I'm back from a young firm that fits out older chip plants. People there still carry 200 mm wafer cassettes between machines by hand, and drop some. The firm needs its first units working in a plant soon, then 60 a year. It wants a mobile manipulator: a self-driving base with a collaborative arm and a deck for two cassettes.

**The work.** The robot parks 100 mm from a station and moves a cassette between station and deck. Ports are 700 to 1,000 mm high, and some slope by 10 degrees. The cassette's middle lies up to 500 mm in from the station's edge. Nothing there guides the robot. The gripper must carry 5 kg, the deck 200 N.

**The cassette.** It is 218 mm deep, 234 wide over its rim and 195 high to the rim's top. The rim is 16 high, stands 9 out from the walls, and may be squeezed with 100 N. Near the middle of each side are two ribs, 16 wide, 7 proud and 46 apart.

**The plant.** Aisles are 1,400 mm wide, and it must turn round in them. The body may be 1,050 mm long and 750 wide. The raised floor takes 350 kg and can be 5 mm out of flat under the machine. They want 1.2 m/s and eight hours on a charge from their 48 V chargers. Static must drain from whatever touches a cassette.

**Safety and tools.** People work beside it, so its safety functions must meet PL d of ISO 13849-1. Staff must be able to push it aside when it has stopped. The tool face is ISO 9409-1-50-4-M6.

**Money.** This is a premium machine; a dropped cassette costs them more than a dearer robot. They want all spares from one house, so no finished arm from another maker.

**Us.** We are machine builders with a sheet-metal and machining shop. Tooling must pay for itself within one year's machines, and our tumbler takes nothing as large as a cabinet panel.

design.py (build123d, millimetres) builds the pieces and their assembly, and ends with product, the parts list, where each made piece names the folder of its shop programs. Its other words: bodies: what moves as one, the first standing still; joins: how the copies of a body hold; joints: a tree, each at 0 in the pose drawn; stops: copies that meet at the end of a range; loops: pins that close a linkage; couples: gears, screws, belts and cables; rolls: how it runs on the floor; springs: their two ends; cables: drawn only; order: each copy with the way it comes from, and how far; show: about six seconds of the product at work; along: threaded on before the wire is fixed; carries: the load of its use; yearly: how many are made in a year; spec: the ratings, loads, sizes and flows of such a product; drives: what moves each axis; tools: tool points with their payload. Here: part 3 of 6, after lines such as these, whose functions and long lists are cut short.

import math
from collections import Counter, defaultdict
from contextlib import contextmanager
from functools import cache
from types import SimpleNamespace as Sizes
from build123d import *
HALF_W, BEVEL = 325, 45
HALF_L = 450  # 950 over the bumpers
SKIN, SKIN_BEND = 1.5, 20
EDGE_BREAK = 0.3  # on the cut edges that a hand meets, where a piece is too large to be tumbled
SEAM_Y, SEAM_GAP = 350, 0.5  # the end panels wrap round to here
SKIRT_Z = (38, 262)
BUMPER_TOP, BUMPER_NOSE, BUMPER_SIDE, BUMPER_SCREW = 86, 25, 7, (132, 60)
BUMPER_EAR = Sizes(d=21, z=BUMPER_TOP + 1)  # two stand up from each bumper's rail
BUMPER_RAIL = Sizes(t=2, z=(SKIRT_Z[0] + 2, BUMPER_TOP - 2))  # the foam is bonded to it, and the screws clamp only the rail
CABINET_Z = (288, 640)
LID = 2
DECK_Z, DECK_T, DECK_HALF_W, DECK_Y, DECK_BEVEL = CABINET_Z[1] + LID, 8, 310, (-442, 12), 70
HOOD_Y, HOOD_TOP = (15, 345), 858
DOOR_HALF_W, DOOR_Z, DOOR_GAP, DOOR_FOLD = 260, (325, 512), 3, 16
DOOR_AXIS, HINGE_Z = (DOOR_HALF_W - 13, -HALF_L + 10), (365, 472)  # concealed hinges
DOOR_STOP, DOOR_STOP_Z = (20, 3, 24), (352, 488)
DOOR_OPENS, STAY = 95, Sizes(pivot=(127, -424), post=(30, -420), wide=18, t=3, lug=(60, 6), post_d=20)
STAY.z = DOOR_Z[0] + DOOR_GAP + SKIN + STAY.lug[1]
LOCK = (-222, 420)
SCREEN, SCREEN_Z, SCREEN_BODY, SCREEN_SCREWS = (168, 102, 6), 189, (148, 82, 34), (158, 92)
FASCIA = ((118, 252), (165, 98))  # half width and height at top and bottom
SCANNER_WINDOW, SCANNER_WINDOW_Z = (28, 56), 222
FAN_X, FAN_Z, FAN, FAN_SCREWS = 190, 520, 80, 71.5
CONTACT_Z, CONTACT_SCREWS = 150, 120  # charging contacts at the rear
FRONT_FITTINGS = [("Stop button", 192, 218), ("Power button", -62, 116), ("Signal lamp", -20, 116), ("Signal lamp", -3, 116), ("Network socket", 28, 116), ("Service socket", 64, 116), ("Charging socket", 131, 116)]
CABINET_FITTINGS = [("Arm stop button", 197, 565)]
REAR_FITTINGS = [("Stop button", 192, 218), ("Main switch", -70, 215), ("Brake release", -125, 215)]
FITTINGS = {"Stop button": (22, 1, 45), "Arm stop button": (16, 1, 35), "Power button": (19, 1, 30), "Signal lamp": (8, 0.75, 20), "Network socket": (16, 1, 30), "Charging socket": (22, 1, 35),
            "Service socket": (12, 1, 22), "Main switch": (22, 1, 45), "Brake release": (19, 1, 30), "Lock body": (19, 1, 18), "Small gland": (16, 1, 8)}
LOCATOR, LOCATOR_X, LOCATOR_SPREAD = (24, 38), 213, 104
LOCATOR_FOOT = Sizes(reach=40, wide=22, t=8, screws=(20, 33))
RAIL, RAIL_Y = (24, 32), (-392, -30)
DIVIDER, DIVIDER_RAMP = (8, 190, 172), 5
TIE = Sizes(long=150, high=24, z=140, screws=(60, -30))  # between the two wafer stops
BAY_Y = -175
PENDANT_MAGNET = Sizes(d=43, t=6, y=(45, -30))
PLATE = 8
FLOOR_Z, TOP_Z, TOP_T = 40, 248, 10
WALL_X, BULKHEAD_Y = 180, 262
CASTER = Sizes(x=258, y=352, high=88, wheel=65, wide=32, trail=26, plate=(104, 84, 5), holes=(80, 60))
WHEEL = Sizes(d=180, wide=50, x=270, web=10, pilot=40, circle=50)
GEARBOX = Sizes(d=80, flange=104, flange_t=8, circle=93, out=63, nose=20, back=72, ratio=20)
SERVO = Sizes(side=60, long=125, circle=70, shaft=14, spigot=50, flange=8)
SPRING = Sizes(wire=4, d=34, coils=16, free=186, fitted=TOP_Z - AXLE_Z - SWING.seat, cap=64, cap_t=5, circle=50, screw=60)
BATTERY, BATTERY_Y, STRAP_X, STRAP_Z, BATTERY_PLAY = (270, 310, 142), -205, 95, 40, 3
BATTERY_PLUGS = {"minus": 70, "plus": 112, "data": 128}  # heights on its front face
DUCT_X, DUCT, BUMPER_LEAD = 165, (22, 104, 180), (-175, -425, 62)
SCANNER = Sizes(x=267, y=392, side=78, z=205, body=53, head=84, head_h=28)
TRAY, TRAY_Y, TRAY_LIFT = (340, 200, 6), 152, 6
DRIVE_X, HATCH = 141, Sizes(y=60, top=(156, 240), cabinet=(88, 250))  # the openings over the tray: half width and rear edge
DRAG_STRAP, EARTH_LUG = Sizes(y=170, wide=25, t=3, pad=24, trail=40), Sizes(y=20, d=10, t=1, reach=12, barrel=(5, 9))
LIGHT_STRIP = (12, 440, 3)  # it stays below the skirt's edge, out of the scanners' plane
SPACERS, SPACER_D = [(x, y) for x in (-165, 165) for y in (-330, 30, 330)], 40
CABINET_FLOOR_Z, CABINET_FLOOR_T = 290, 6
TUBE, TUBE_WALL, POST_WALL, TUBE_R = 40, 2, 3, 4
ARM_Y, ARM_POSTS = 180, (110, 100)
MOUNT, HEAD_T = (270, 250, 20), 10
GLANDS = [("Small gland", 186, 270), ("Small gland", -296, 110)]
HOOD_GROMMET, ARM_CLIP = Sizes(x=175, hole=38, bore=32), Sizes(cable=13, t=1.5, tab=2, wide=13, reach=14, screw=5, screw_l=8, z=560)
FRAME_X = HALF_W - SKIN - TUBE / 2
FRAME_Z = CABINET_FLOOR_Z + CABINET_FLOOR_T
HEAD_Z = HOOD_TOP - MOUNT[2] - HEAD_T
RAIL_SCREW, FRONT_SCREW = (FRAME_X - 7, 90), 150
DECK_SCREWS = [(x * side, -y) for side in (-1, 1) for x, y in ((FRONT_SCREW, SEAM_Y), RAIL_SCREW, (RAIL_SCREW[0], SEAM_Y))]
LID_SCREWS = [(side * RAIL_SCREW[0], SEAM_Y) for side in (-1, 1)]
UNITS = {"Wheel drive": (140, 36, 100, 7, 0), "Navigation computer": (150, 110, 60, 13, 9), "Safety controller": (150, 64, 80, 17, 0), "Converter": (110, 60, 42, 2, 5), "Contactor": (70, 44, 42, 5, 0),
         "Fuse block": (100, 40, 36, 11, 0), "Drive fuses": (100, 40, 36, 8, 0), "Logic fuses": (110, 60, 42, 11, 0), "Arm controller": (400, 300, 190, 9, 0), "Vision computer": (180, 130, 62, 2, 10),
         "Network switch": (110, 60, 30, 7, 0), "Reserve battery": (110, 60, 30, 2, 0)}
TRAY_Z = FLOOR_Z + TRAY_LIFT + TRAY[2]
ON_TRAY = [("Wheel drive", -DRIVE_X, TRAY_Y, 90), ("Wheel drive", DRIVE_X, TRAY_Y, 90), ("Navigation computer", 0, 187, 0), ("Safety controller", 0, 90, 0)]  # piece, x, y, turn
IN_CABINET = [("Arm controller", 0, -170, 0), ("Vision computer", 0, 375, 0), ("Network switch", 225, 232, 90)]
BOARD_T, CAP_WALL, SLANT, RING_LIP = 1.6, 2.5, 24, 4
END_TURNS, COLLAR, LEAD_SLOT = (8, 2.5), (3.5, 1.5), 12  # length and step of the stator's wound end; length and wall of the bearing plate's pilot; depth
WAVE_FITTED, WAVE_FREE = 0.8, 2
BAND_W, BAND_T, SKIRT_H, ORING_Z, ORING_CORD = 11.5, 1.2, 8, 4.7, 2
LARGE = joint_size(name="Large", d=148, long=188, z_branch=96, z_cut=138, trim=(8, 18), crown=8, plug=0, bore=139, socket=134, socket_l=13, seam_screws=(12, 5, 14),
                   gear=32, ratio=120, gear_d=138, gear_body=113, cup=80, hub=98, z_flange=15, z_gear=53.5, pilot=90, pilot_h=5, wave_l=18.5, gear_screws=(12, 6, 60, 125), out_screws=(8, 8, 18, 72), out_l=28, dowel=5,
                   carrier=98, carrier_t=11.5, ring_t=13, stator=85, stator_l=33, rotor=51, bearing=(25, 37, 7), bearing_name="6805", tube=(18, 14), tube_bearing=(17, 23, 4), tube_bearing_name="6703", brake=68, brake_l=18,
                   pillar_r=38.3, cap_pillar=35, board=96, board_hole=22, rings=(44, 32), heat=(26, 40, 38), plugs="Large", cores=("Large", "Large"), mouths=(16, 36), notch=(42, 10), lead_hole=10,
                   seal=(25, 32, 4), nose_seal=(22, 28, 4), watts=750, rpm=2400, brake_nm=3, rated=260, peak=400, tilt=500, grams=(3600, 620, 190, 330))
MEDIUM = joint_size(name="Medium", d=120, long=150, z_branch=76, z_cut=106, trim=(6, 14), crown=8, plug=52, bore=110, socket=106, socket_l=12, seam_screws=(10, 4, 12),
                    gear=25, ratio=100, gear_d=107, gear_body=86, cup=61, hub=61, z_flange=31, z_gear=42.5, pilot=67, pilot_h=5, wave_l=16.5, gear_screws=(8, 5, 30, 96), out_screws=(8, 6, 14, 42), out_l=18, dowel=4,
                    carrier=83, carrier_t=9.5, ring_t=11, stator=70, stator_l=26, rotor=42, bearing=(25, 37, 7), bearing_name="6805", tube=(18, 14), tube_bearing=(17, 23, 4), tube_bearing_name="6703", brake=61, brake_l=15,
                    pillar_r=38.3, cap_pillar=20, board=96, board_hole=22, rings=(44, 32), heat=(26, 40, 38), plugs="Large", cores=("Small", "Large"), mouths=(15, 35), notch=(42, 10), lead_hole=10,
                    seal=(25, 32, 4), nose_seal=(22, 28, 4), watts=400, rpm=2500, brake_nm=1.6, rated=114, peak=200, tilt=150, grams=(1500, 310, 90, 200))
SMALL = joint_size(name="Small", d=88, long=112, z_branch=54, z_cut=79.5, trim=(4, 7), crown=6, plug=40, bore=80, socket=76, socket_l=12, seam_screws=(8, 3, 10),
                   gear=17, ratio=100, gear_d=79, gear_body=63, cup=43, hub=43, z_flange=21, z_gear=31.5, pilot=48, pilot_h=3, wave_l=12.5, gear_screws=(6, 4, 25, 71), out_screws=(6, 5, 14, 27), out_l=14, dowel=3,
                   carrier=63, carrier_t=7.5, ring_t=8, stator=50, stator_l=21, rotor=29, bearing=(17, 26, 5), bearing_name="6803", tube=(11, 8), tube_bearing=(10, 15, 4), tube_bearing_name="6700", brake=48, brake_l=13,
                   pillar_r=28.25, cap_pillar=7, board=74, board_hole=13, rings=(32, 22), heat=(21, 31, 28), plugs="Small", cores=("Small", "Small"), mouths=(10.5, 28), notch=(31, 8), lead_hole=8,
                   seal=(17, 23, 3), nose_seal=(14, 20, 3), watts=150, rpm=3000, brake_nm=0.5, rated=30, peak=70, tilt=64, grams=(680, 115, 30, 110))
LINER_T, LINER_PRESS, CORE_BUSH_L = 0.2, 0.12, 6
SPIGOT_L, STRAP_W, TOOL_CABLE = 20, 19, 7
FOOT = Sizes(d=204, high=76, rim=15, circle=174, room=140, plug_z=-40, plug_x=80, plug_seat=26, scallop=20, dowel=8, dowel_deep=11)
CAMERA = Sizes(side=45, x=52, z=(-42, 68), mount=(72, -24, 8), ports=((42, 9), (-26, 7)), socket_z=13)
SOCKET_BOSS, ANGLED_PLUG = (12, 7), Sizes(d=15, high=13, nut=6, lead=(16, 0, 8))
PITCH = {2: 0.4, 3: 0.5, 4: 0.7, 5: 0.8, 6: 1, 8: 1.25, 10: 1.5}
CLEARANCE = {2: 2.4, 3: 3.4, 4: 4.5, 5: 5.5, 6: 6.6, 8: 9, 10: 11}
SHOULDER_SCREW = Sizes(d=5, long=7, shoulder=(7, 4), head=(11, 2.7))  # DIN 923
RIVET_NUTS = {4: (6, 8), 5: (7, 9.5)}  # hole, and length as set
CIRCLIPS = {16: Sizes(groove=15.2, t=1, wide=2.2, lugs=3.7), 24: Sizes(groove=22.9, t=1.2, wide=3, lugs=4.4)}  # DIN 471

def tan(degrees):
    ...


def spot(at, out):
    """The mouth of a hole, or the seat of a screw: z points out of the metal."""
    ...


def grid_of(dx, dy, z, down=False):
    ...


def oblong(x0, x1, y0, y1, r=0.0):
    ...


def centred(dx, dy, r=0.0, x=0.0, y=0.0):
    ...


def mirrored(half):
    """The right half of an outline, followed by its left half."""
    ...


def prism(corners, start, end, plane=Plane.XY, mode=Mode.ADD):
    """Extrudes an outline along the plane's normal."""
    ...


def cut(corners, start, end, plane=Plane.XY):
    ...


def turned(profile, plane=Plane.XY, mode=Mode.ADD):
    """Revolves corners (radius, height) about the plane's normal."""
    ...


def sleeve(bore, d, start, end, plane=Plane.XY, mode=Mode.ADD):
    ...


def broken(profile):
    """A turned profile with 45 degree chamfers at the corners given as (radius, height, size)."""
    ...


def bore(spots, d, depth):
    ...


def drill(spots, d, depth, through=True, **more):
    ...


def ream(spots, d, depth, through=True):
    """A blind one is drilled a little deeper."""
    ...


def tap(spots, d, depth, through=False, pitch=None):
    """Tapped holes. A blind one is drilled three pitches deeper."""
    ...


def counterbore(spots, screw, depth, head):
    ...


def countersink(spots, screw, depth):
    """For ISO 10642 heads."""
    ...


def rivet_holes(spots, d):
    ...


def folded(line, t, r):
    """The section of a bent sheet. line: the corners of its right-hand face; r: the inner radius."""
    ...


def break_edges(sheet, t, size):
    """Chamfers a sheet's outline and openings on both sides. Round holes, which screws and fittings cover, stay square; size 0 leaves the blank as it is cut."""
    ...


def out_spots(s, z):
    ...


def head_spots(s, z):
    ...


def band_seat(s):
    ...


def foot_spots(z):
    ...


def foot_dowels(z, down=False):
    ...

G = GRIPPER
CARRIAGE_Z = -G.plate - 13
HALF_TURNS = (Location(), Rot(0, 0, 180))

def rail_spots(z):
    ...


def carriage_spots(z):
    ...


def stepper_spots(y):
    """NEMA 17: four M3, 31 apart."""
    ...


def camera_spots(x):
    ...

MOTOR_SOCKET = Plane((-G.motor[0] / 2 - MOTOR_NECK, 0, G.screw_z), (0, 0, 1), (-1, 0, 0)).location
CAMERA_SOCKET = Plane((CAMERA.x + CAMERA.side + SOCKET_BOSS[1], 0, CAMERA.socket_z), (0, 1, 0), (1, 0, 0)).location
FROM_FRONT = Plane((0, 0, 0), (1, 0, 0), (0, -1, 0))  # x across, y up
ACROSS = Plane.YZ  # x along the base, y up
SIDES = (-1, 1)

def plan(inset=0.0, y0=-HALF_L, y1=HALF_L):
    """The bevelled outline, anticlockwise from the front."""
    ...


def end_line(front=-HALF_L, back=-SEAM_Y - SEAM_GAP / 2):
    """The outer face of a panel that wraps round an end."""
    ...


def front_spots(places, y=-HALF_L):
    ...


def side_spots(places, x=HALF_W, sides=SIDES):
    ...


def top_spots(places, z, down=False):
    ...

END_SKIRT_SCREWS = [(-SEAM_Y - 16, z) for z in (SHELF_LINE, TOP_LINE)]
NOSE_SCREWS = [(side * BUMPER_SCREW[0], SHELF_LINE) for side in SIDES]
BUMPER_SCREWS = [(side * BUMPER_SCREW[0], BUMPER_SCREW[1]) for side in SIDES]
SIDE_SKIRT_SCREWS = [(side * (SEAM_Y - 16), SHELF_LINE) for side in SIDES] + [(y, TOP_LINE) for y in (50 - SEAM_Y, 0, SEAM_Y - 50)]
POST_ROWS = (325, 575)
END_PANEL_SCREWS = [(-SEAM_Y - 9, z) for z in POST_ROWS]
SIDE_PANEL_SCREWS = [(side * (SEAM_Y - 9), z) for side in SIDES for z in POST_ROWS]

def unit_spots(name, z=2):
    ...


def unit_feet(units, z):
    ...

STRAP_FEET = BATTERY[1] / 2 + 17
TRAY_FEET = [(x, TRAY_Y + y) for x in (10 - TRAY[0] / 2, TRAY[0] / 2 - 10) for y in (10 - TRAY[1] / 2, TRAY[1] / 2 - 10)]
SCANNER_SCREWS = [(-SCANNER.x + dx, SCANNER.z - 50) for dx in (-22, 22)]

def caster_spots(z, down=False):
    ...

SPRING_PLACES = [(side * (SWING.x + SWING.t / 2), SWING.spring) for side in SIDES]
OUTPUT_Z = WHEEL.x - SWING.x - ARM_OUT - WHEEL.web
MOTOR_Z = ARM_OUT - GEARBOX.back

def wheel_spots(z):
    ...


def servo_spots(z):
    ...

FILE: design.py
def make_servo():
    half, back = SERVO.side / 2, MOTOR_Z - SERVO.long
    with BuildPart() as servo:
        prism(centred(SERVO.side, SERVO.side, 4), MOTOR_Z - SERVO.flange, MOTOR_Z)
        prism(mirrored([(half - 17.5, -half), (half, 17.5 - half), (half, half - 17.5), (half - 17.5, half)]), back, MOTOR_Z - SERVO.flange)
        sleeve(0, SERVO.spigot - 0.04, MOTOR_Z, MOTOR_Z + 3)
        prism(centred(20, 16, 3, half + 4), back + 10, back + 40)
        sleeve(0, SERVO.shaft + 0.06, back + 8, MOTOR_Z + 3, mode=Mode.SUBTRACT)
        sleeve(0, 31, MOTOR_Z - 70.1, MOTOR_Z - 15.9, mode=Mode.SUBTRACT)
        bore(servo_spots(MOTOR_Z - SERVO.flange), CLEARANCE[5], SERVO.flange)
    return servo.part


def make_servo_rotor():
    with BuildPart() as rotor:
        sleeve(0, SERVO.shaft, MOTOR_Z - SERVO.long + 9, MOTOR_Z + 30)
        sleeve(0, 30, MOTOR_Z - 70, MOTOR_Z - 16)
        cut(oblong(SERVO.shaft / 2 - 0.7, 9, -9, 9), MOTOR_Z + 4, MOTOR_Z + 30)
    return rotor.part


def make_wheel():
    r, z = WHEEL.d / 2, OUTPUT_Z + WHEEL.web
    z0, z1 = z - WHEEL.wide / 2, z + WHEEL.wide / 2
    with BuildPart() as wheel:
        turned([(WHEEL.pilot / 2, OUTPUT_Z), (r - 24, OUTPUT_Z, 3), (r - 24, z0), (r, z0, 5), (r, z1, 5), (r - 24, z1), (r - 24, z, 3), (WHEEL.pilot / 2, z)])
        bore(wheel_spots(z), CLEARANCE[6], WHEEL.web)
    return wheel.part


def make_caster_plate():
    z = CASTER.high - CASTER.plate[2]
    with BuildPart() as plate:
        prism(centred(*CASTER.plate[:2], 8), z, CASTER.high)
        turned([(0, z), (10, z), (10, z - 8.1), (16, z - 8.1), (16, z - 11), (0, z - 11)])
        bore(caster_spots(CASTER.high), CLEARANCE[8], CASTER.plate[2])
    return plate.part


CASTER_AXLE = Plane((0, CASTER.trail, CASTER.wheel / 2), (0, 1, 0), (1, 0, 0))


def make_caster_fork():
    z, half = CASTER.high - CASTER.plate[2] - 0.1, CASTER.wide / 2 + 0.2
    with BuildPart() as fork:
        turned([(10.05, z), (30, z), (30, z - 12), (16.5, z - 12), (16.5, z - 7.9), (10.05, z - 7.9)])
        for x in (-half - 4, half):
            prism([(-20, z - 10), (CASTER.trail - 8, CASTER.wheel / 2 - 11, 8), (CASTER.trail + 14, CASTER.wheel / 2 - 11, 8), (20, z - 10)], x, x + 4, ACROSS)
        sleeve(0, 12, -half - 6, half + 6, CASTER_AXLE)
    return fork.part


def make_caster_wheel():
    with BuildPart() as wheel:
        turned([(6.03, -CASTER.wide / 2), (CASTER.wheel / 2, -CASTER.wide / 2, 5), (CASTER.wheel / 2, CASTER.wide / 2, 5), (6.03, CASTER.wide / 2)], CASTER_AXLE)
    return wheel.part


# ---------------------------------------------------------------- Supply and controls
def battery_plug(name):
    """Where the lead leaves one of its angled plugs."""
    return 66, -BATTERY[1] / 2 - 9, BATTERY_PLUGS[name]


def battery_spots(out=0):
    """The two M6 inserts in its front face."""
    return front_spots([(side * STRAP_X, STRAP_Z) for side in SIDES], -BATTERY[1] / 2 - out)


def make_battery():
    with BuildPart() as battery:
        prism(centred(*BATTERY[:2], 5), 0, BATTERY[2])
        fillet(battery.edges().group_by(Axis.Z)[-1], 3)
        bore(battery_spots(), 6, 10)
        for x, y, z in map(battery_plug, BATTERY_PLUGS):
            prism(oblong(x - 36, x, y - 8, -BATTERY[1] / 2), z - 7, z + 7)
        for x in (-60, 0):
            prism(centred(10, 14, 0, x, -BATTERY[1] / 2 - 7), 30, 42)
        prism(centred(70, 6, 0, -30, -BATTERY[1] / 2 - 17), 30, 42)
    return battery.part


BATTERY_STRAP = [(-STRAP_FEET - 11, 0), (-BATTERY[1] / 2, 0), (-BATTERY[1] / 2, BATTERY[2]), (30 - BATTERY[1] / 2, BATTERY[2])]


def make_battery_strap():
    """Hooks over the battery's front edge, and is screwed to its face and to the shelf. The slots take up where the battery has come to stand."""
    with BuildPart() as strap:
        prism(folded(BATTERY_STRAP, 2, 2), -20, 20, ACROSS)
        with BuildSketch(), Locations((0, -STRAP_FEET)):
            SlotOverall(CLEARANCE[6] + 4, CLEARANCE[6], rotation=90)
        extrude(amount=2, mode=Mode.SUBTRACT)
        with BuildSketch(FROM_FRONT.offset(BATTERY[1] / 2)), Locations((0, STRAP_Z)):
            SlotOverall(CLEARANCE[6] + 2 * BATTERY_PLAY, CLEARANCE[6])
        extrude(amount=2, mode=Mode.SUBTRACT)
    return strap.part


def make_tray():
    with BuildPart() as tray:
        prism(centred(*TRAY[:2], 5, 0, TRAY_Y), TRAY_Z - TRAY[2], TRAY_Z)
        bore(top_spots(TRAY_FEET, TRAY_Z), CLEARANCE[4], TRAY[2])
        tap(unit_feet(ON_TRAY, TRAY_Z), 4, TRAY[2], through=True)
    return tray.part


def terminal(name, k):
    """The mouth of a unit's plug-in terminal, on its top."""
    long, wide, high, count, _ = UNITS[name]
    return Vector(min(18, (long - 14) / (count - 1)) * (k - (count - 1) / 2), 9 - wide / 2, high + 8)


def make_unit(name):
    long, wide, high, count, fins = UNITS[name]
    with BuildPart() as unit:
        prism(centred(long + 22, min(wide, 60), 2), 0, 2)
        prism(centred(long, wide, 2), 0, high)
        for k in range(count):
            prism(centred(terminal(name, 1).X - terminal(name, 0).X - 0.5, 14, 0, *tuple(terminal(name, k))[:2]), high, high + 8)
        for k in range(fins):
            cut(centred(long, 4, 0, 0, 24 - wide / 2 + (wide - 30) * k / (fins - 1)), high - 10, high)
        bore(unit_spots(name), CLEARANCE[4], 2)
    return unit.part


def fan_spots(z):
    return grid_of(FAN_SCREWS, FAN_SCREWS, z)


def make_fan():
    with BuildPart() as fan:
        prism(centred(FAN, FAN, 4), -25, 0)
        sleeve(32, FAN - 4, -25, 0, mode=Mode.SUBTRACT)
        with BuildSketch(Plane.XY.offset(-16)):
            with PolarLocations(27, 7):
                Rectangle(25, 9)
        extrude(amount=7)
        bore(fan_spots(0), 4, 10)
    return fan.part


SCANNER_PLACE = Pos(-SCANNER.x, -SCANNER.y, SCANNER.z) * Rot(0, 0, 45)
SCANNER_BRACKET = [(-BULKHEAD_Y - PLATE, SCANNER.z - 65), (-BULKHEAD_Y - PLATE, SCANNER.z), (-SCANNER.y - 18, SCANNER.z)]


def scanner_spots(z):
    return [spot((-SCANNER.x + dx, -SCANNER.y, z), (0, 0, -1)) for dx in (-22, 22)]


def make_scanner_bracket():
    with BuildPart() as bracket:
        prism(folded(SCANNER_BRACKET, 3, 3), -SCANNER.x - 34, -SCANNER.x + 34, ACROSS)
        bore(front_spots(SCANNER_SCREWS, -BULKHEAD_Y - PLATE - 3), CLEARANCE[6], 3)
        bore(scanner_spots(SCANNER.z - 3), CLEARANCE[5], 3)
    return bracket.part


def make_scanner():
    z, top = SCANNER.z + SCANNER.body, SCANNER.z + SCANNER.body + SCANNER.head_h
    with BuildPart() as scanner:
        prism(centred(SCANNER.side, SCANNER.side, 14), 0, SCANNER.body, Plane(SCANNER_PLACE))
        turned([(0, z), (SCANNER.head / 2 - 6, z), (SCANNER.head / 2, top - 6), (SCANNER.head / 2, top, 2), (0, top)], Plane((-SCANNER.x, -SCANNER.y, 0)))
        bore(scanner_spots(SCANNER.z), 5, 9)
    return scanner.part


def make_light_strip():
    with BuildPart() as strip:
        prism(centred(*LIGHT_STRIP[:2], 2), 0, LIGHT_STRIP[2])
    return strip.part


def make_drag_strap():
    """Trails on the floor, and drains the chassis. z = 0 is the floor plate's underside."""
    s, drop = DRAG_STRAP, FLOOR_Z - PLATE
    with BuildPart() as strap:
        prism(folded([(-s.pad / 2, -s.t), (s.pad / 2, -s.t), (s.trail, -drop), (s.trail + s.pad, -drop)], s.t, 6), -s.wide / 2, s.wide / 2, ACROSS)
        bore([Location()], CLEARANCE[5], s.t)
    return strap.part


def make_earth_lug():
    lug, (d, high) = EARTH_LUG, EARTH_LUG.barrel
    with BuildPart() as part:
        prism([(-lug.d / 2, -lug.d / 2, 4), (lug.d / 2, -lug.d / 2, 4), (lug.d / 2, lug.reach + d / 2 + 1, 4), (-lug.d / 2, lug.reach + d / 2 + 1, 4)], 0, lug.t)
        sleeve(0, d, 0, high, Plane((0, lug.reach, 0)))
        bore([Pos(0, 0, lug.t)], 5.3, lug.t)
    return part.part


def make_contact_block():
    with BuildPart() as block:
        prism(centred(CONTACT_SCREWS + 24, 56, 6), 0, 7)
        for x in (-30, 30):
            prism(centred(44, 36, 3, x), 7, 8)
            sleeve(0, 10, -12, 0, Plane((x, 0, 0)))
        bore(grid_of(CONTACT_SCREWS, 0, 0, down=True), 4, 6)
    return block.part


# ---------------------------------------------------------------- Fittings: z points out of the panel
def on_front(x, z, y=-HALF_L):
    return Pos(x, y, z) * Rot(90, 0, 0)


def make_fitting(name):
    """None on the skirt stands out as far as the bumpers."""
    d, _, long = FITTINGS[name]
    heads = {"Stop button": [(14.5, 0), (14.5, 3), (11, 3), (11, 8), (20, 8), (20, 15, 4), (11, 18), (10, 16.5), (0, 16.5)], "Arm stop button": [(10.5, 0), (10.5, 8), (8, 8), (8, 12), (14, 12), (14, 20, 4), (0, 22)],
             "Power button": [(12, 0), (11, 2.5), (8.5, 2.5), (8.5, 1.5), (7.5, 1.5), (7.5, 3), (0, 3)], "Signal lamp": [(5, 0), (4.5, 2), (0, 3)], "Main switch": [(14.5, 0), (14.5, 2), (0, 2)],
             "Brake release": [(12, 0), (12, 5), (10, 5), (10, 2), (0, 2)],
             "Lock body": [(13, 0), (11.5, 3.5), (0, 3.5)], "Small gland": [(10, 0), (10, 4), (9, 4), (9, 18, 3), (0, 18)]}
    with BuildPart() as fitting:
        turned([(0, -long), (d / 2, -long), (d / 2, 0), *heads.get(name, [(0, 0)])])
        if name == "Network socket":
            prism(centred(19, 22, 2), 0, 3)
            cut(centred(12, 11), -10, 3)
        if name == "Service socket":
            prism(centred(22, 13, 6), 0, 2)
            cut(centred(9, 3.4, 1.5), -5, 2)
        if name == "Charging socket":
            prism(centred(62, 30, 3), 0, 4)
            cut(centred(14, 18, 2, 21), 1, 4)
        if name == "Brake release":
            cut(centred(1.6, 9), -6, 2)
        if name == "Main switch":
            prism(centred(8, 28, 3), 2, 10)
        if "gland" in name:
            r = TOOL_CABLE / 2 + 0.1
            turned([(0, -long), (r, -long), (r, heads[name][-1][1] - 4), (r + 1, heads[name][-1][1]), (0, heads[name][-1][1])], mode=Mode.SUBTRACT)
        if name == "Lock body":
            sleeve(0, 12.06, -long, 4, mode=Mode.SUBTRACT)
            sleeve(0, 15.06, 1, 4, mode=Mode.SUBTRACT)
    return fitting.part


CAM_Z = -FITTINGS["Lock body"][2] - 0.1


def make_lock_barrel():
    with BuildPart() as barrel:
        turned([(0, CAM_Z), (6, CAM_Z), (6, 1.05), (7.5, 1.05), (7.5, 4), (0, 4)])
        prism(centred(7, 7), CAM_Z - 1.8, CAM_Z)
        cut(centred(9, 1.6), -4, 4)
        bore([spot((0, 0, CAM_Z - 1.8), (0, 0, -1))], 4, 9)
    return barrel.part


CAM_REACH = DOOR_HALF_W + LOCK[0] + 10
LOCK_CAM = [(10, CAM_Z), (-15, CAM_Z), (-15, -SKIN - 0.5), (-CAM_REACH, -SKIN - 0.5)]


def make_lock_cam():
    """Cranked, so that its tip lies behind the panel beside the door."""
    with BuildPart() as cam:
        prism(folded(LOCK_CAM, 2, 2), -8, 8, FROM_FRONT)
        cut(centred(7.2, 7.2), CAM_Z - 2, CAM_Z)
    return cam.part


def make_screen():
    with BuildPart() as screen:
        prism(centred(*SCREEN[:2], 4), 0, SCREEN[2])
        prism(centred(*SCREEN_BODY[:2], 2), -SCREEN_BODY[2], 0)
        cut(centred(154, 88), SCREEN[2] - 1, SCREEN[2])
        bore(grid_of(*SCREEN_SCREWS, 0, down=True), 3, 4.5)
    return screen.part


def make_screen_glass():
    with BuildPart() as glass:
        prism(centred(154, 88), SCREEN[2] - 1, SCREEN[2] - 0.2)
    return glass.part


def make_pendant():
    with BuildPart() as pendant:
        prism([(-24, -85, 14), (24, -85, 14), (34, 85, 18), (-34, 85, 18)], 0, 32)
        fillet(pendant.edges().group_by(Axis.Z)[-1], 6)
        for x, y, d in ((-13, -30, 11), (13, -54, 11), (13, -72, 6)):
            sleeve(0, d, 30, 34, Plane((x, y, 0)))
        bore([Pos(0, y, PENDANT_MAGNET.t - 0.5) for y in PENDANT_MAGNET.y], PENDANT_MAGNET.d + 0.1, PENDANT_MAGNET.t)
    return pendant.part


def make_pendant_button():
    with BuildPart() as button:
        turned([(0, 32), (11, 32), (11, 40), (17.5, 40), (17.5, 50, 5), (0, 52)])
    return button.part


# ---------------------------------------------------------------- Skirt and bumpers; the rear pieces are drawn at the front, and turned
def fitting_holes(fittings, y=-HALF_L):
    for name, x, z in fittings:
        bore(front_spots([(x, z)], y), FITTINGS[name][0] + 0.3, SKIN)


def screen_opening(y):
    cut(centred(SCREEN_BODY[0] + 1, SCREEN_BODY[1] + 1, 2, 0, SCREEN_Z), -y - SKIN, -y, FROM_FRONT)
    bore([on_front(0, SCREEN_Z, y) * at for at in grid_of(*SCREEN_SCREWS, 0)], CLEARANCE[3], SKIN)


def end_skirt():
    """What both ends share. The window in the left bevel shows the scanner's lamps."""
    prism(folded(end_line(), SKIN, SKIN_BEND), *SKIRT_Z)
    bore(side_spots(END_SKIRT_SCREWS[:1]) + side_spots(END_SKIRT_SCREWS[1:], sides=[1]) + front_spots(NOSE_SCREWS), CLEARANCE[4], SKIN)
    bore(front_spots(BUMPER_SCREWS), CLEARANCE[6], SKIN)
    bore(front_spots([BUMPER_LEAD[::2]]), 8, SKIN)
    cut(centred(*SCANNER_WINDOW, 8), -3, 1, Plane((BEVEL / 2 - HALF_W, BEVEL / 2 - HALF_L, SCANNER_WINDOW_Z), (1, -1, 0), (-1, -1, 0)))


def make_front_skirt(edge=EDGE_BREAK):
    with BuildPart() as skirt:
        end_skirt()
        screen_opening(-HALF_L)
        fitting_holes(FRONT_FITTINGS)
        break_edges(skirt, SKIN, edge)
    return skirt.part


def make_rear_skirt(edge=EDGE_BREAK):
    with BuildPart() as skirt:
        end_skirt()
        fitting_holes(REAR_FITTINGS)
        bore([on_front(0, CONTACT_Z) * at for at in grid_of(CONTACT_SCREWS, 0, 0)], CLEARANCE[4], SKIN)
        bore([on_front(0, CONTACT_Z) * at for at in grid_of(60, 0, 0)], 20, SKIN)
        break_edges(skirt, SKIN, edge)
    return skirt.part


def on_fascia(x, z):
    (top, z1), (bottom, z0) = FASCIA
    return z0 < z < z1 and abs(x) < bottom + (top - bottom) * (z - z0) / (z1 - z0)


def make_fascia(edge=EDGE_BREAK):
    with BuildPart() as fascia:
        prism(mirrored([(*FASCIA[1], 3), (*FASCIA[0], 25)]), HALF_L, HALF_L + SKIN, FROM_FRONT)
        screen_opening(-HALF_L - SKIN)
        fitting_holes([f for f in FRONT_FITTINGS if on_fascia(*f[1:])], -HALF_L - SKIN)
        break_edges(fascia, SKIN, edge)
    return fascia.part


def side_sheet(heights, screws):
    prism(oblong(SEAM_GAP / 2 - SEAM_Y, SEAM_Y - SEAM_GAP / 2, *heights), HALF_W - SKIN, HALF_W, ACROSS)
    bore(side_spots(screws, sides=[1]), CLEARANCE[4], SKIN)


def make_side_skirt(edge=EDGE_BREAK):
    with BuildPart() as skirt:
        side_sheet(SKIRT_Z, SIDE_SKIRT_SCREWS)
        break_edges(skirt, SKIN, edge)
    return skirt.part


def make_bumper():
    """A foam contact edge round an end of the base. It gives 20 before it meets a screw; it guards the docking creep of 0.1 m/s, which stops within 8."""
    w, y = HALF_W + BUMPER_SIDE, -HALF_L - BUMPER_NOSE
    with BuildPart() as bumper:
        prism(mirrored([(w - 26, y, 30), (w, y + 32, 30), (w, -SEAM_Y - SEAM_GAP)]), SKIRT_Z[0], BUMPER_TOP)
        fillet(bumper.edges().filter_by(Plane.XY).filter_by(lambda e: e.center().Y < -SEAM_Y - 5), 5)
        cut(plan(), SKIRT_Z[0], BUMPER_TOP)
        cut(plan(-BUMPER_RAIL.t), *BUMPER_RAIL.z)
        for x, _ in NOSE_SCREWS:
            cut(centred(BUMPER_EAR.d + 1, 10, 0, x, BUMPER_TOP), HALF_L, HALF_L + BUMPER_RAIL.t, FROM_FRONT)
        bore(front_spots(BUMPER_SCREWS, y), 13, BUMPER_NOSE)
    return bumper.part


BUMPER_LINE = end_line(back=-SEAM_Y - SEAM_GAP)[::-1]


def make_bumper_rail():
    """Lies on the skirt, behind the whole length of the foam."""
    t = BUMPER_RAIL.t
    with BuildPart() as rail:
        prism(folded(BUMPER_LINE, t, SKIN_BEND + SKIN), *BUMPER_RAIL.z)
        with BuildSketch(FROM_FRONT.offset(HALF_L)), Locations(*((x, BUMPER_EAR.z - 5) for x, _ in NOSE_SCREWS)):
            SlotCenterToCenter(10, BUMPER_EAR.d, rotation=90)
        extrude(amount=t)
        bore(front_spots(NOSE_SCREWS, -HALF_L - t), CLEARANCE[4], t)
        bore(front_spots(BUMPER_SCREWS, -HALF_L - t), CLEARANCE[6], t)
        bore(front_spots([BUMPER_LEAD[::2]], -HALF_L - t), 8, t)
    return rail.part


RUB_STRIP = [(0, 0), (BUMPER_SIDE - 3, 0), (BUMPER_SIDE, 3), (BUMPER_SIDE, BUMPER_TOP - SKIRT_Z[0] - 3), (BUMPER_SIDE - 3, BUMPER_TOP - SKIRT_Z[0]), (0, BUMPER_TOP - SKIRT_Z[0])]


def make_rub_strip():
    with BuildPart() as strip:
        prism(RUB_STRIP, SEAM_GAP - SEAM_Y, SEAM_Y - SEAM_GAP)
    return strip.part


# ---------------------------------------------------------------- Cabinet frame, MIG welded
SPACER = broken([(CLEARANCE[10] / 2, 0), (SPACER_D / 2, 0, 0.5), (SPACER_D / 2, CABINET_FLOOR_Z - TOP_Z - TOP_T, 0.5), (CLEARANCE[10] / 2, CABINET_FLOOR_Z - TOP_Z - TOP_T)])
RAIL_Z = CABINET_Z[1] - TUBE / 2
TUBES = {"Corner post": CABINET_Z[1] - TUBE - FRAME_Z, "Side rail": 2 * SEAM_Y + TUBE + 16, "Cross rail": 2 * FRAME_X - TUBE, "Front rail": 2 * FRAME_X - TUBE, "Arm post": HEAD_Z - FRAME_Z}
MOUNT_SCREWS = [(x, ARM_Y + y) for x, y in ((-115, -45), (115, -45), (-115, 45), (115, 45))]
HOOD_SCREWS = [(x, ARM_Y + y) for x in (-120, 120) for y in (-108, 108)]


def make_spacer():
    with BuildPart() as spacer:
        turned(SPACER)
    return spacer.part


def make_cabinet_floor():
    """With a side panel off, the units on the tray come out through its hatch, and the wheel springs through two holes."""
    with BuildPart() as floor:
        prism(plan(SKIN + 0.3), CABINET_FLOOR_Z, FRAME_Z)
        cut(oblong(-HATCH.cabinet[0], HATCH.cabinet[0], HATCH.y, HATCH.cabinet[1], 20), CABINET_FLOOR_Z, FRAME_Z)
        bore(top_spots(SPRING_PLACES, FRAME_Z), SPRING.cap + 6, CABINET_FLOOR_T)
        bore(unit_feet(ON_TRAY[:2], FRAME_Z), 12, CABINET_FLOOR_T)
        cut(oblong(-170, 170, -290, -220, 20), CABINET_FLOOR_Z, FRAME_Z)
        cut(oblong(-170, 170, -120, -50, 20), CABINET_FLOOR_Z, FRAME_Z)
        bore(top_spots(SPACERS, FRAME_Z), CLEARANCE[10], CABINET_FLOOR_T)
        tap(unit_feet(IN_CABINET, FRAME_Z), 4, CABINET_FLOOR_T, through=True)
    return floor.part

# Rivet nuts in the frame's tubes: spots and thread
TUBE_NUTS = {"Corner post": (side_spots([(y, z - FRAME_Z - TUBES["Corner post"] / 2) for y in (-9, 9) for z in POST_ROWS], TUBE / 2, [1]), 4),
             "Side rail": ([spot((RAIL_SCREW[0] - FRAME_X, TUBE / 2, side * y), (0, 1, 0)) for side in SIDES for y in (RAIL_SCREW[1], SEAM_Y)], 5),
             "Front rail": ([spot((0, TUBE / 2, side * FRONT_SCREW), (0, 1, 0)) for side in SIDES], 5)}


def tube_wall(name):
    return POST_WALL if name == "Arm post" else TUBE_WALL


def make_frame_tube(name):
    """Square tube along z, about its middle."""
    half, wall = TUBES[name] / 2, tube_wall(name)
    with BuildPart() as tube:
        prism(centred(TUBE, TUBE, TUBE_R), -half, half)
        cut(centred(TUBE - 2 * wall, TUBE - 2 * wall, TUBE_R - wall), -half, half)
        if name in TUBE_NUTS:
            rivet_holes(*TUBE_NUTS[name])
        if "post" in name:
            drill([spot((0, TUBE / 2, 0), (0, 1, 0))], 5, wall)  # vent
        if name == "Arm post":
            tap(side_spots([(0, ARM_CLIP.z - ARM_CLIP.reach - FRAME_Z - half)], TUBE / 2, [1]), ARM_CLIP.screw, wall, through=True)
    return tube.part


def make_head_plate():
    with BuildPart() as head:
        prism(centred(MOUNT[0] + 6, MOUNT[1] + 6, 6, 0, ARM_Y), HEAD_Z, HEAD_Z + HEAD_T)
        cut(centred(150, 130, 20, 0, ARM_Y), HEAD_Z, HEAD_Z + HEAD_T)
        tap(top_spots(MOUNT_SCREWS, HEAD_Z + HEAD_T), 10, HEAD_T, through=True)
    return head.part


FOOT_PLACE = Pos(0, ARM_Y, HOOD_TOP + FOOT.high)
MOUNT_OUTLINE = centred(*MOUNT[:2], 10, 0, ARM_Y)


def make_mounting_plate():
    with BuildPart() as plate:
        prism(MOUNT_OUTLINE, HOOD_TOP - MOUNT[2], HOOD_TOP)
        counterbore(top_spots(MOUNT_SCREWS, HOOD_TOP), 10, MOUNT[2], 10.5)
        tap([FOOT_PLACE * at for at in foot_spots(-FOOT.high)], 10, MOUNT[2], through=True)
        ream([FOOT_PLACE * at for at in foot_dowels(-FOOT.high)], FOOT.dowel, 10, through=False)
        tap(top_spots(HOOD_SCREWS, HOOD_TOP), 5, 11)
    return plate.part


# ---------------------------------------------------------------- Cabinet skins, door, pedestal and deck
def end_panel():
    prism(folded(end_line(), SKIN, SKIN_BEND), *CABINET_Z)
    bore(side_spots(END_PANEL_SCREWS), CLEARANCE[4], SKIN)


def make_front_panel(edge=EDGE_BREAK):
    with BuildPart() as panel:
        end_panel()
        cut(oblong(-DOOR_HALF_W, DOOR_HALF_W, *DOOR_Z, 2), HALF_L - SKIN, HALF_L, FROM_FRONT)
        fitting_holes(CABINET_FITTINGS)
        break_edges(panel, SKIN, edge)
    return panel.part


def make_rear_panel(edge=EDGE_BREAK):
    with BuildPart() as panel:
        end_panel()
        for side in SIDES:
            bore([on_front(side * FAN_X, FAN_Z) * at for at in fan_spots(0)], CLEARANCE[4], SKIN)
            with BuildSketch(Plane(on_front(side * FAN_X, FAN_Z))):
                with GridLocations(0, 9, 1, 7), Locations((0, 0), (0, -160)):
                    SlotOverall(60, 5)
            extrude(amount=-SKIN, mode=Mode.SUBTRACT)
        break_edges(panel, SKIN, edge)
    return panel.part


def make_side_panel(edge=EDGE_BREAK):
    with BuildPart() as panel:
        side_sheet(CABINET_Z, SIDE_PANEL_SCREWS)
        break_edges(panel, SKIN, edge)
    return panel.part


DOOR_LINE = [(DOOR_FOLD - HALF_L, DOOR_Z[1] - DOOR_GAP), (-HALF_L, DOOR_Z[1] - DOOR_GAP), (-HALF_L, DOOR_Z[0] + DOOR_GAP), (DOOR_FOLD - HALF_L, DOOR_Z[0] + DOOR_GAP)]


def make_door(edge=EDGE_BREAK):
    with BuildPart() as door:
        prism(folded(DOOR_LINE, SKIN, 1.5), DOOR_GAP - DOOR_HALF_W, DOOR_HALF_W - DOOR_GAP, ACROSS)
        fitting_holes([("Lock body", *LOCK)])
        break_edges(door, SKIN, edge)
    return door.part


def make_door_stop():
    """Welded on edge behind the panel, at the lock's side. The shut door lies between it and the lock's cam."""
    with BuildPart() as stop:
        prism(oblong(-DOOR_STOP[0] / 2, DOOR_STOP[0] / 2, -DOOR_STOP[2], 0, 1), -DOOR_STOP[1] / 2, DOOR_STOP[1] / 2, FROM_FRONT)
    return stop.part


def make_hinge_frame_leaf():
    """About the hinge's axis: an arm behind the door's swing, and the pin."""
    back = SKIN - 10
    with BuildPart() as leaf:
        prism([(-5, -5), (5, -5), (5, 4), (-1, 9), (-1, 15), (15, 15), (15, back), (24, back), (24, back + 5), (20, back + 5), (20, 20), (-8, 20), (-8, 4)], -24, -8.1)
        sleeve(0, 6, -8.1, 8.1)
        sleeve(0, 9, 8.1, 10)
    return leaf.part


def make_hinge_door_leaf():
    back = SKIN - 10
    with BuildPart() as leaf:
        prism([(-34, back), (5.5, back), (5.5, 5.5, 4), (-5.5, 5.5, 4), (-5.5, back + 5), (-34, back + 5)], -8, 8)
        sleeve(0, 6.06, -8, 8, mode=Mode.SUBTRACT)
    return leaf.part


STAY_PLACE = Plane((*STAY.pivot, STAY.z + 0.2), Vector(STAY.post) - Vector(STAY.pivot), (0, 0, 1)).location
STAY_POST = broken([(0, FRAME_Z - STAY.z), (STAY.post_d / 2, FRAME_Z - STAY.z, 0.5), (STAY.post_d / 2, 0, 0.5), (0, 0)])


def make_door_stay():
    """Turns on the door's lug, and slides on the post's screw until that stands at the slot's end."""
    opened = (Pos(*DOOR_AXIS) * Rot(0, 0, DOOR_OPENS) * Pos(Vector(STAY.pivot) - Vector(DOOR_AXIS))).position
    slot = SHOULDER_SCREW.shoulder[0] + 0.3
    near, far = math.dist(STAY.pivot, STAY.post) - 5, (opened - Vector(STAY.post)).length - 0.15
    with BuildPart() as stay:
        with BuildSketch():
            SlotCenterPoint((far / 2, 0), (far, 0), STAY.wide)
            SlotCenterPoint(((near + far) / 2, 0), (far, 0), slot, mode=Mode.SUBTRACT)
            Circle(slot / 2, mode=Mode.SUBTRACT)
        extrude(amount=STAY.t)
    return stay.part


def make_stay_lug():
    """Welded on the door's lower fold. z = 0 is its top, about the stay's screw."""
    (long, t), root = STAY.lug, 2 * SKIN - HALF_L - STAY.pivot[1]
    with BuildPart() as lug:
        prism(mirrored([(long / 2, root, 1), (long / 2, root + DOOR_FOLD, 4), (8, 9, 6)]), -t, 0)
        tap([Location()], SHOULDER_SCREW.d, t, through=True)
    return lug.part


def make_stay_post():
    with BuildPart() as post:
        turned(STAY_POST)
        tap([Location()], SHOULDER_SCREW.d, SHOULDER_SCREW.long + 2)
    return post.part


def make_cabinet_lid(edge=EDGE_BREAK):
    with BuildPart() as lid:
        prism(plan(), CABINET_Z[1], DECK_Z)
        cut(oblong(-HALF_W + 22, HALF_W - 22, HOOD_Y[0] + 20, HOOD_Y[1] - 20, 30), CABINET_Z[1], DECK_Z)
        bore(top_spots(DECK_SCREWS + LID_SCREWS, DECK_Z), CLEARANCE[5], LID)
        break_edges(lid, LID, edge)
    return lid.part


HOOD_LINE = end_line(HOOD_Y[0] - ARM_Y, 0)


def make_hood_wall():
    """Half of the pedestal's wall, about the arm's axis."""
    with BuildPart() as wall:
        prism(folded(HOOD_LINE, SKIN, SKIN_BEND), DECK_Z, HOOD_TOP)
    return wall.part


def make_hood_top(edge=EDGE_BREAK):
    with BuildPart() as top:
        prism(plan(0, *HOOD_Y), HOOD_TOP, HOOD_TOP + LID)
        bore(top_spots([(0, ARM_Y)], HOOD_TOP + LID), FOOT.d + 2, LID)
        bore(top_spots(HOOD_SCREWS, HOOD_TOP + LID), CLEARANCE[5], LID)
        bore(top_spots([(HOOD_GROMMET.x, ARM_Y)], HOOD_TOP + LID), HOOD_GROMMET.hole, LID)
        for name, x, y in GLANDS:
            bore(top_spots([(x, y)], HOOD_TOP + LID), FITTINGS[name][0] + 0.3, LID)
        break_edges(top, LID, edge)
    return top.part


DECK_TOP = DECK_Z + DECK_T
LOCATORS = [Pos(0, BAY_Y, DECK_TOP) * turn * Pos(LOCATOR_X, side * LOCATOR_SPREAD) for turn in HALF_TURNS for side in SIDES]
DIVIDER_X = (RAIL[0] - DIVIDER[0]) / 2
DIVIDER_SCREWS = [(side * DIVIDER_X, BAY_Y + dy) for side in SIDES for dy in (side * 12 - 60, side * 12 + 60)]


def locator_spots(z):
    return top_spots([(x, 0) for x in LOCATOR_FOOT.screws], z)


def make_deck(edge=EDGE_BREAK):
    w, (y0, y1), b = DECK_HALF_W, DECK_Y, DECK_BEVEL
    with BuildPart() as deck:
        prism(mirrored([(w - b, y0, 30), (w, y0 + b, 30), (w, y1 - b, 30), (w - b, y1, 30)]), DECK_Z, DECK_TOP)
        break_edges(deck, DECK_T, edge)
        countersink(top_spots(DECK_SCREWS, DECK_TOP), 5, DECK_T)
        tap([at * hole for at in LOCATORS for hole in locator_spots(0)], 4, DECK_T, through=True)
        countersink(top_spots(DIVIDER_SCREWS, DECK_Z, down=True), 4, DECK_T)
    return deck.part


LOCATOR_SCREW = top_spots([(0, 0)], 0, down=True)
LOCATOR_PROFILE = broken([(0, 0), (LOCATOR[0] / 2, 0), (LOCATOR[0] / 2, LOCATOR[1] - 14), (LOCATOR[0] / 2 - 4, LOCATOR[1], 0.8), (0, LOCATOR[1])])


def make_locator():
    with BuildPart() as locator:
        turned(LOCATOR_PROFILE)
        tap(LOCATOR_SCREW, 6, 14)
    return locator.part


def make_locator_foot():
    """Its round end lies wholly under the locator, so that a cassette finds no ledge."""
    r = LOCATOR_FOOT.wide / 2
    with BuildPart() as foot:
        prism([(-r, -r, r), (LOCATOR_FOOT.reach, -r, 3), (LOCATOR_FOOT.reach, r, 3), (-r, r, r)], 0, LOCATOR_FOOT.t)
        countersink(LOCATOR_SCREW, 6, LOCATOR_FOOT.t)
        drill(locator_spots(LOCATOR_FOOT.t), CLEARANCE[4], LOCATOR_FOOT.t)
    return foot.part


RAIL_OUTLINE = oblong(-RAIL[0] / 2, RAIL[0] / 2, *RAIL_Y, 3)


def make_centre_rail():
    with BuildPart() as rail:
        prism(RAIL_OUTLINE, 0, RAIL[1])
        drill(top_spots(DIVIDER_SCREWS, RAIL[1]), CLEARANCE[4], RAIL[1])
    return rail.part


WAFER_STOP = mirrored([(DIVIDER[1] / 2, 0), (DIVIDER[1] / 2, DIVIDER[2], 15)])


def tie_spots(x):
    return side_spots([(y, TIE.z) for y in TIE.screws], x, [1])


def make_wafer_stop():
    """Stands before a cassette's open side. The ramp on top leads the cassette down past it."""
    face, top = DIVIDER[0] / 2, DIVIDER[2]
    with BuildPart() as stop:
        prism(WAFER_STOP, -face, face, ACROSS)
        cut([(face - DIVIDER_RAMP, top), (face, top - DIVIDER_RAMP * tan(60)), (face, top)], -DIVIDER[1], DIVIDER[1], FROM_FRONT)
        tap(top_spots([(0, y - BAY_Y) for x, y in DIVIDER_SCREWS if x > 0], 0, down=True), 4, 12)
        countersink(tie_spots(DIVIDER[0] / 2), 4, DIVIDER[0])
    return stop.part


def make_stop_tie():
    """Joins the two wafer stops near their top, so that they take a knock as a frame."""
    half = DIVIDER_X - DIVIDER[0] / 2
    with BuildPart() as tie:
        prism(centred(TIE.long, TIE.high, 3, 0, TIE.z), -half, half, ACROSS)
        tap([turn * at for turn in HALF_TURNS for at in tie_spots(half)], 4, 2 * half, through=True)
    return tie.part


# ---------------------------------------------------------------- Pieces: materials, finishes and catalogue names
GRAPHITE, ARM_GREY, WHITE, BLACK, SILVER = "#4a4a4b paint", "#505153 paint", "#e4e4e0 paint", "#1c1c1e paint", "#a9aaa8 paint"
ALU, CAST, STEEL, SHEET = "aluminium 6061-T6", "aluminium A356", "mild steel S235", "steel DC01"
pieces = {}


def made(material, finish, *names):
    for name in names:
        pieces[name] = {"folder": name.lower().replace(" ", "_"), "material": material, "finish": finish}


def bought(catalogue, finish, *names, material="steel", grams=None, **more):
    for k, name in enumerate(names):
        pieces[name] = {"bought": catalogue, "finish": finish, "material": material, **({"grams": grams[k]} if grams else {}), **more}


def threads(spots, d, depth, male=False, pitch=None):
    return [{"male": male, "d": d, "pitch": pitch or PITCH[d], "from": list(at.position), "to": list((at * Pos(0, 0, -depth)).position)} for at in spots]


made(STEEL, BLACK, "Floor plate", "Side wall", "Bulkhead", "Shelf", "Gusset", "Battery runner", "Battery guide", "Bumper lug", "Cabinet floor", "Head plate", "Stay post", *TUBES)
made(STEEL, GRAPHITE, "Stay lug")
made(STEEL, "#3c3c3a paint", "Top plate")
made(STEEL, "zinc steel", "Mounting plate", "Battery strap", "Scanner bracket", "Lock cam", "Door stay", "End washer")
made("steel C45", "blackened steel", "Pivot pin")
made("aluminium 5052-H32", "aluminium", "Electronics tray", "Stop tie")
made("aluminium 5052-H32", "#6f706c paint", "Locator foot")
made(SHEET, WHITE, "Front skirt", "Rear skirt", "Side skirt", "Fascia")
made(SHEET, GRAPHITE, "Front panel", "Rear panel", "Side panel", "Door", "Door stop", "Cabinet lid")
made(SHEET, "#242426 paint", "Hood wall", "Hood top")
made(SHEET, BLACK, "Bumper rail")
made("rubber EPDM", "black rubber", "Rub strip")
made("aluminium 5052-H32", WHITE, "Deck")
made("acetal (POM) dissipative", "white plastic", "Locator", "Centre rail", "Wafer stop")
made(ALU, "aluminium", "Swing arm", "Spring cap", "Spacer", "Tool adapter", "Gripper plate", "Motor bracket", "Jaw", "Camera mount", "Tool flange")
made(ALU, "#8c8d8b paint", "Foot")
made(ALU, "#c4c2b0 paint", "Cheek", "Finger")
made("aluminium 5052-H32", "#b4b3ac paint", "Gripper cover", "End plate")
made("rubber NBR", "black rubber", "Finger pad")
made(CAST, ARM_GREY, "Base housing", "Shoulder housing", "Elbow housing", "Forearm housing", "Wrist housing")
made(CAST, "#646669 paint", "Elbow")
made(ALU, ARM_GREY, "Upper arm tube", "Forearm tube")
for s in (LARGE, MEDIUM, SMALL):
    n, (gear, stator, rotor, brake) = s.name, s.grams
    made(ALU, "aluminium", f"{n} output flange", f"{n} motor carrier", f"{n} bearing plate", f"{n} cable tube", f"{s.plugs} encoder bridge")
    made("alloy steel 42CrMo4", "steel", f"{n} motor shaft")
    made("FR4", "green plastic", f"{n} driver board")
    made("PA12", ARM_GREY, f"{n} cap")
    made("PA12", SILVER, f"{n} cap ring")
    made("PA12", "white plastic", f"{n} core clamp")
    bought(f"flat silicone band {0.97 * band_seat(s):.0f} x {BAND_W - 0.5:g} x {BAND_T}", "#8e8f90 rubber", f"{n} seam band", material="silicone")
    if s.plug:
        bought(f"soft blanking plug for a hole of {s.plug - 14}", "#b8302c plastic", f"{n} cap plug", material="TPE")
    bought(f"strain wave reducer size {s.gear}, {s.ratio}:1, hollow, with output seal and a seal seat in its hub, {s.peak} N m peak, crossed roller bearing {s.hub + 4} for {s.tilt} N m of tilt", "steel",
           f"{n} circular spline", f"{n} flexspline", f"{n} wave generator", grams=[round(gear * k) for k in (0.6, 0.3, 0.1)])
    pieces[f"{n} flexspline"]["threads"] = threads(out_spots(s, 0), s.out_screws[1], s.out_l - 3)
    bought(f"frameless servo motor {s.stator} x {s.stator_l}, 48 V {s.watts} W at {s.rpm} rpm", "copper", f"{n} stator", f"{n} rotor", grams=(stator, rotor))
    bought(f"spring-applied brake {s.brake_nm} N m, 48 V 8 W", "blackened steel", f"{n} brake", f"{n} brake disc", grams=(round(brake * 0.85), round(brake * 0.15)))
    bought(f"magnetic encoder ring {s.rings[0]} mm, incremental", "dark grey plastic", f"{n} motor encoder ring", grams=[s.rings[0] // 2])
    bought(f"magnetic encoder ring {s.rings[1]} mm, absolute, 19 bit", "dark grey plastic", f"{n} output encoder ring", grams=[s.rings[1] // 4])
    bought(f"two-channel encoder read head for rings {s.rings[0]} and {s.rings[1]} mm, 3.3 V, a BiSS port for each", "green plastic", f"{n} encoder head", material="FR4", grams=[10], threads=threads(head_spots(s, BOARD_T), 3, 6))
    bought(f"ORING {s.bore - 2 * ORING_CORD + 0.3:g}x{ORING_CORD}", "black rubber", f"{n} dust seal", material="rubber NBR")
    for kind, sizes in (("shaft", s.seal), ("nose", s.nose_seal)):
        bought("rotary lip seal {} x {} x {}, FKM".format(*sizes), "#5a3a2a rubber", f"{s.plugs} {kind} seal", material="rubber FKM")
    bought(f"shim ring {s.shaft_end} x {s.shaft_end + 5}, from a set of 0.1 to 1 in steps of 0.05", "steel", f"{s.plugs} hub shim")
    bought(f"shim ring {s.tube_bearing[0]} x {s.tube[0]}, from a set of 0.2 to 1.8 in steps of 0.05", "steel", f"{s.plugs} encoder shim")
    bought(f"thin PTFE sleeve {s.tube[1]} x {LINER_T}, cut to length and flared", "white plastic", f"{n} tube liner", material="PTFE")
    bought(f"slit rubber insert {s.tube[1]} for three cores", "black rubber", f"{n} core bush", material="rubber")
    bought(f"BEARING {s.bearing_name}", "steel", f"Bearing {s.bearing_name} inner", f"Bearing {s.bearing_name} outer")
    bought("thin ball bearing {}, sealed, {} x {} x {}".format(s.tube_bearing_name, *s.tube_bearing), "steel", f"Bearing {s.tube_bearing_name} inner", f"Bearing {s.tube_bearing_name} outer")
    bought(f"wave spring washer for bearing {s.bearing_name}, 0.25 thick, free height {WAVE_FREE}", "blackened steel", f"Wave washer {s.bearing_name}", material="spring steel", flexible=True)
    bought(f"circlip DIN 471 {s.shaft_end} x {CIRCLIPS[s.shaft_end].t}", "blackened steel", f"Circlip {s.shaft_end}", material="spring steel", flexible=True)
    bought(f"slit insulating bush for a slot {s.lead_hole} x {LEAD_SLOT}", "white plastic", f"{s.plugs} lead bush", material="PA6")
    bought("self-adhesive thermal pad 0.6 thick, insulating, 3 W/mK", "#c98a96 rubber", f"{s.plugs} heat pad", material="silicone")
for size, motor_amps, bus_amps in (("Large", 30, 60), ("Small", 12, 20)):
    bought(f"board connector with slim keyed plug, one pole 60 V {bus_amps} A", "black plastic", f"{size} bus socket", material="PA6")
    bought(f"board connector with keyed plug, three poles 60 V {motor_amps} A", "yellow plastic", f"{size} motor socket", material="PA6")
    bought("board connector with keyed plug, two poles 100 V 2 A", "white plastic", f"{size} brake socket", material="PA6")
bought("board connector with slim keyed plug, two poles for CAN", "white plastic", "CAN socket", material="PA6")
bought("hook-and-loop cinch strap 20 x 400", "#e08a3c fabric", "Upper arm strap", material="fabric", grams=[9])
bought("hook-and-loop cinch strap 20 x 300", "#dca040 fabric", "Forearm strap", material="fabric", grams=[7])
bought("hook-and-loop cinch strap 20 x 400", "black plastic", "Strap buckle", material="PA6", grams=[3])
bought("hook-and-loop cinch strap 20 x 300", "black plastic", "Forearm buckle", material="PA6", grams=[2])
bought("hybrid connector M20, two poles 60 V 50 A (80 A peak) and CAN, keyed", "black plastic", "Foot plug", material="PA6", grams=[70], threads=threads([Location()], 20, 12, True, 1.5))
bought("tool socket M8, 24 V, keyed", "black plastic", "Tool socket", material="PA6", grams=[6], threads=threads([Location()], 8, 10, True, 1))
bought("tool input and output module, 48 V to 24 V 1 A, CAN with terminator, potted with its leads", "black plastic", "Tool module", material="PA6", grams=[18])
bought("push button M8 for hand guiding", "black plastic", "Guide button", material="PA6", grams=[6], threads=threads([Location()], 8, 10, True, 1))
bought(f"linear guide MGN12H, rail {G.rail_y[1] - G.rail_y[0]} long and tapped from its back", "steel", "Linear rail", "Carriage", grams=(44, 54))
pieces["Linear rail"]["threads"], pieces["Carriage"]["threads"] = threads(rail_spots(-G.plate), 3, 5.5), threads(carriage_spots(CARRIAGE_Z), 3, 3.5)
bought("closed-loop stepper motor NEMA 17 with driver and multiturn absolute encoder, 24 V 0.4 N m, twin lead screw Tr8x2 right and left", "steel", "Gripper motor", "Lead screw", "Lead nut", grams=(300, 110, 14))
pieces["Gripper motor"]["threads"] = threads(stepper_spots(G.motor[1] / 2), 3, 5.5) + threads([MOTOR_SOCKET], 12, ANGLED_PLUG.nut, True, 1)
bought("splitter M12 for 24 V and data, with two leads", "black plastic", "Splitter", material="PA6", grams=[45])
bought("angled plug M12, 24 V and data, keyed", "black plastic", "Angled plug", material="PA6", grams=[14], threads=threads([Location()], 12, ANGLED_PLUG.nut, False, 1))
bought("rubber grommet 12 x 7 for 8 mm plate", "black rubber", "Plate grommet", material="rubber", grams=[2])
bought(f"rubber grommet {HOOD_GROMMET.hole} x {HOOD_GROMMET.bore} for {LID} mm sheet", "black rubber", "Hood grommet", material="rubber", grams=[3])
bought("grommet strip for 8 mm plate", "black rubber", "Duct liner", material="rubber", grams=[5])
bought("smart camera with lens and ring light, 24 V 5 W", "#c9c8c2 paint", "Camera", material="aluminium", grams=[280], threads=threads(camera_spots(CAMERA.x), 4, 7) + threads([CAMERA_SOCKET], 12, ANGLED_PLUG.nut, True, 1))
bought("wafer cassette 200 mm", "#2338b4 plastic", "Cassette", material="PP", grams=[650], prop=True)
bought(f"planetary gearbox size 80, {GEARBOX.ratio}:1, flange output, input clamp, 70 N m", "steel", "Gearbox", "Planet carrier", "Sun gear", grams=(1500, 900, 110))
pieces["Gearbox"]["threads"], pieces["Planet carrier"]["threads"] = threads(servo_spots(MOTOR_Z), 5, 12), threads(wheel_spots(OUTPUT_Z), 6, 13)
bought("servo motor 60 mm, 48 V 400 W, 1.27 N m, with two-channel safety encoder and spring brake 24 V 1.3 N m", "black paint", "Wheel motor", "Wheel rotor", grams=(1350, 350))
bought("drive wheel 180 x 50, conductive polyurethane tyre on a steel hub", "#7a3a22 rubber", "Drive wheel", grams=[3600])
bought("swivel caster 65 x 32, conductive polyurethane, 200 kg", "zinc steel", "Caster plate", "Caster fork", "Caster wheel", grams=(380, 420, 330))
pieces["Caster wheel"]["finish"] = "#7a3a22 rubber"
bought("antistatic drag strap 25 x 3, conductive rubber with a steel eyelet", "black rubber", "Drag strap", material="rubber", grams=[10])
bought("angled ring lug M5 for 4 mm2, tinned, with teeth", "zinc steel", "Earth lug", material="copper", grams=[3])
bought("flanged bronze bush 25 x 30 x 16", "bronze", "Pivot bush", material="sintered bronze")
bought("hard rubber sleeve 25 x 31 x 40", "black rubber", "Swing stop", material="rubber", grams=[13])
made("spring steel", "blackened steel", "Wheel spring")
bought("battery LiFePO4 48 V 50 Ah, 100 A, with BMS, protection, fuse and thermistor", "#27406a paint", "Battery", grams=[23000], threads=threads(battery_spots(), 6, 10))
bought("spacer sleeve 10 x 4.5 x 6", "aluminium", "Tray spacer", material="aluminium")
for d, (_, long) in RIVET_NUTS.items():
    bought(f"rivet nut M{d} with small countersunk head", "zinc steel", f"Rivet nut M{d}", set=True, threads=threads([Pos(0, 0, -TUBE_WALL - 1.2)], d, long - TUBE_WALL - 1.2))
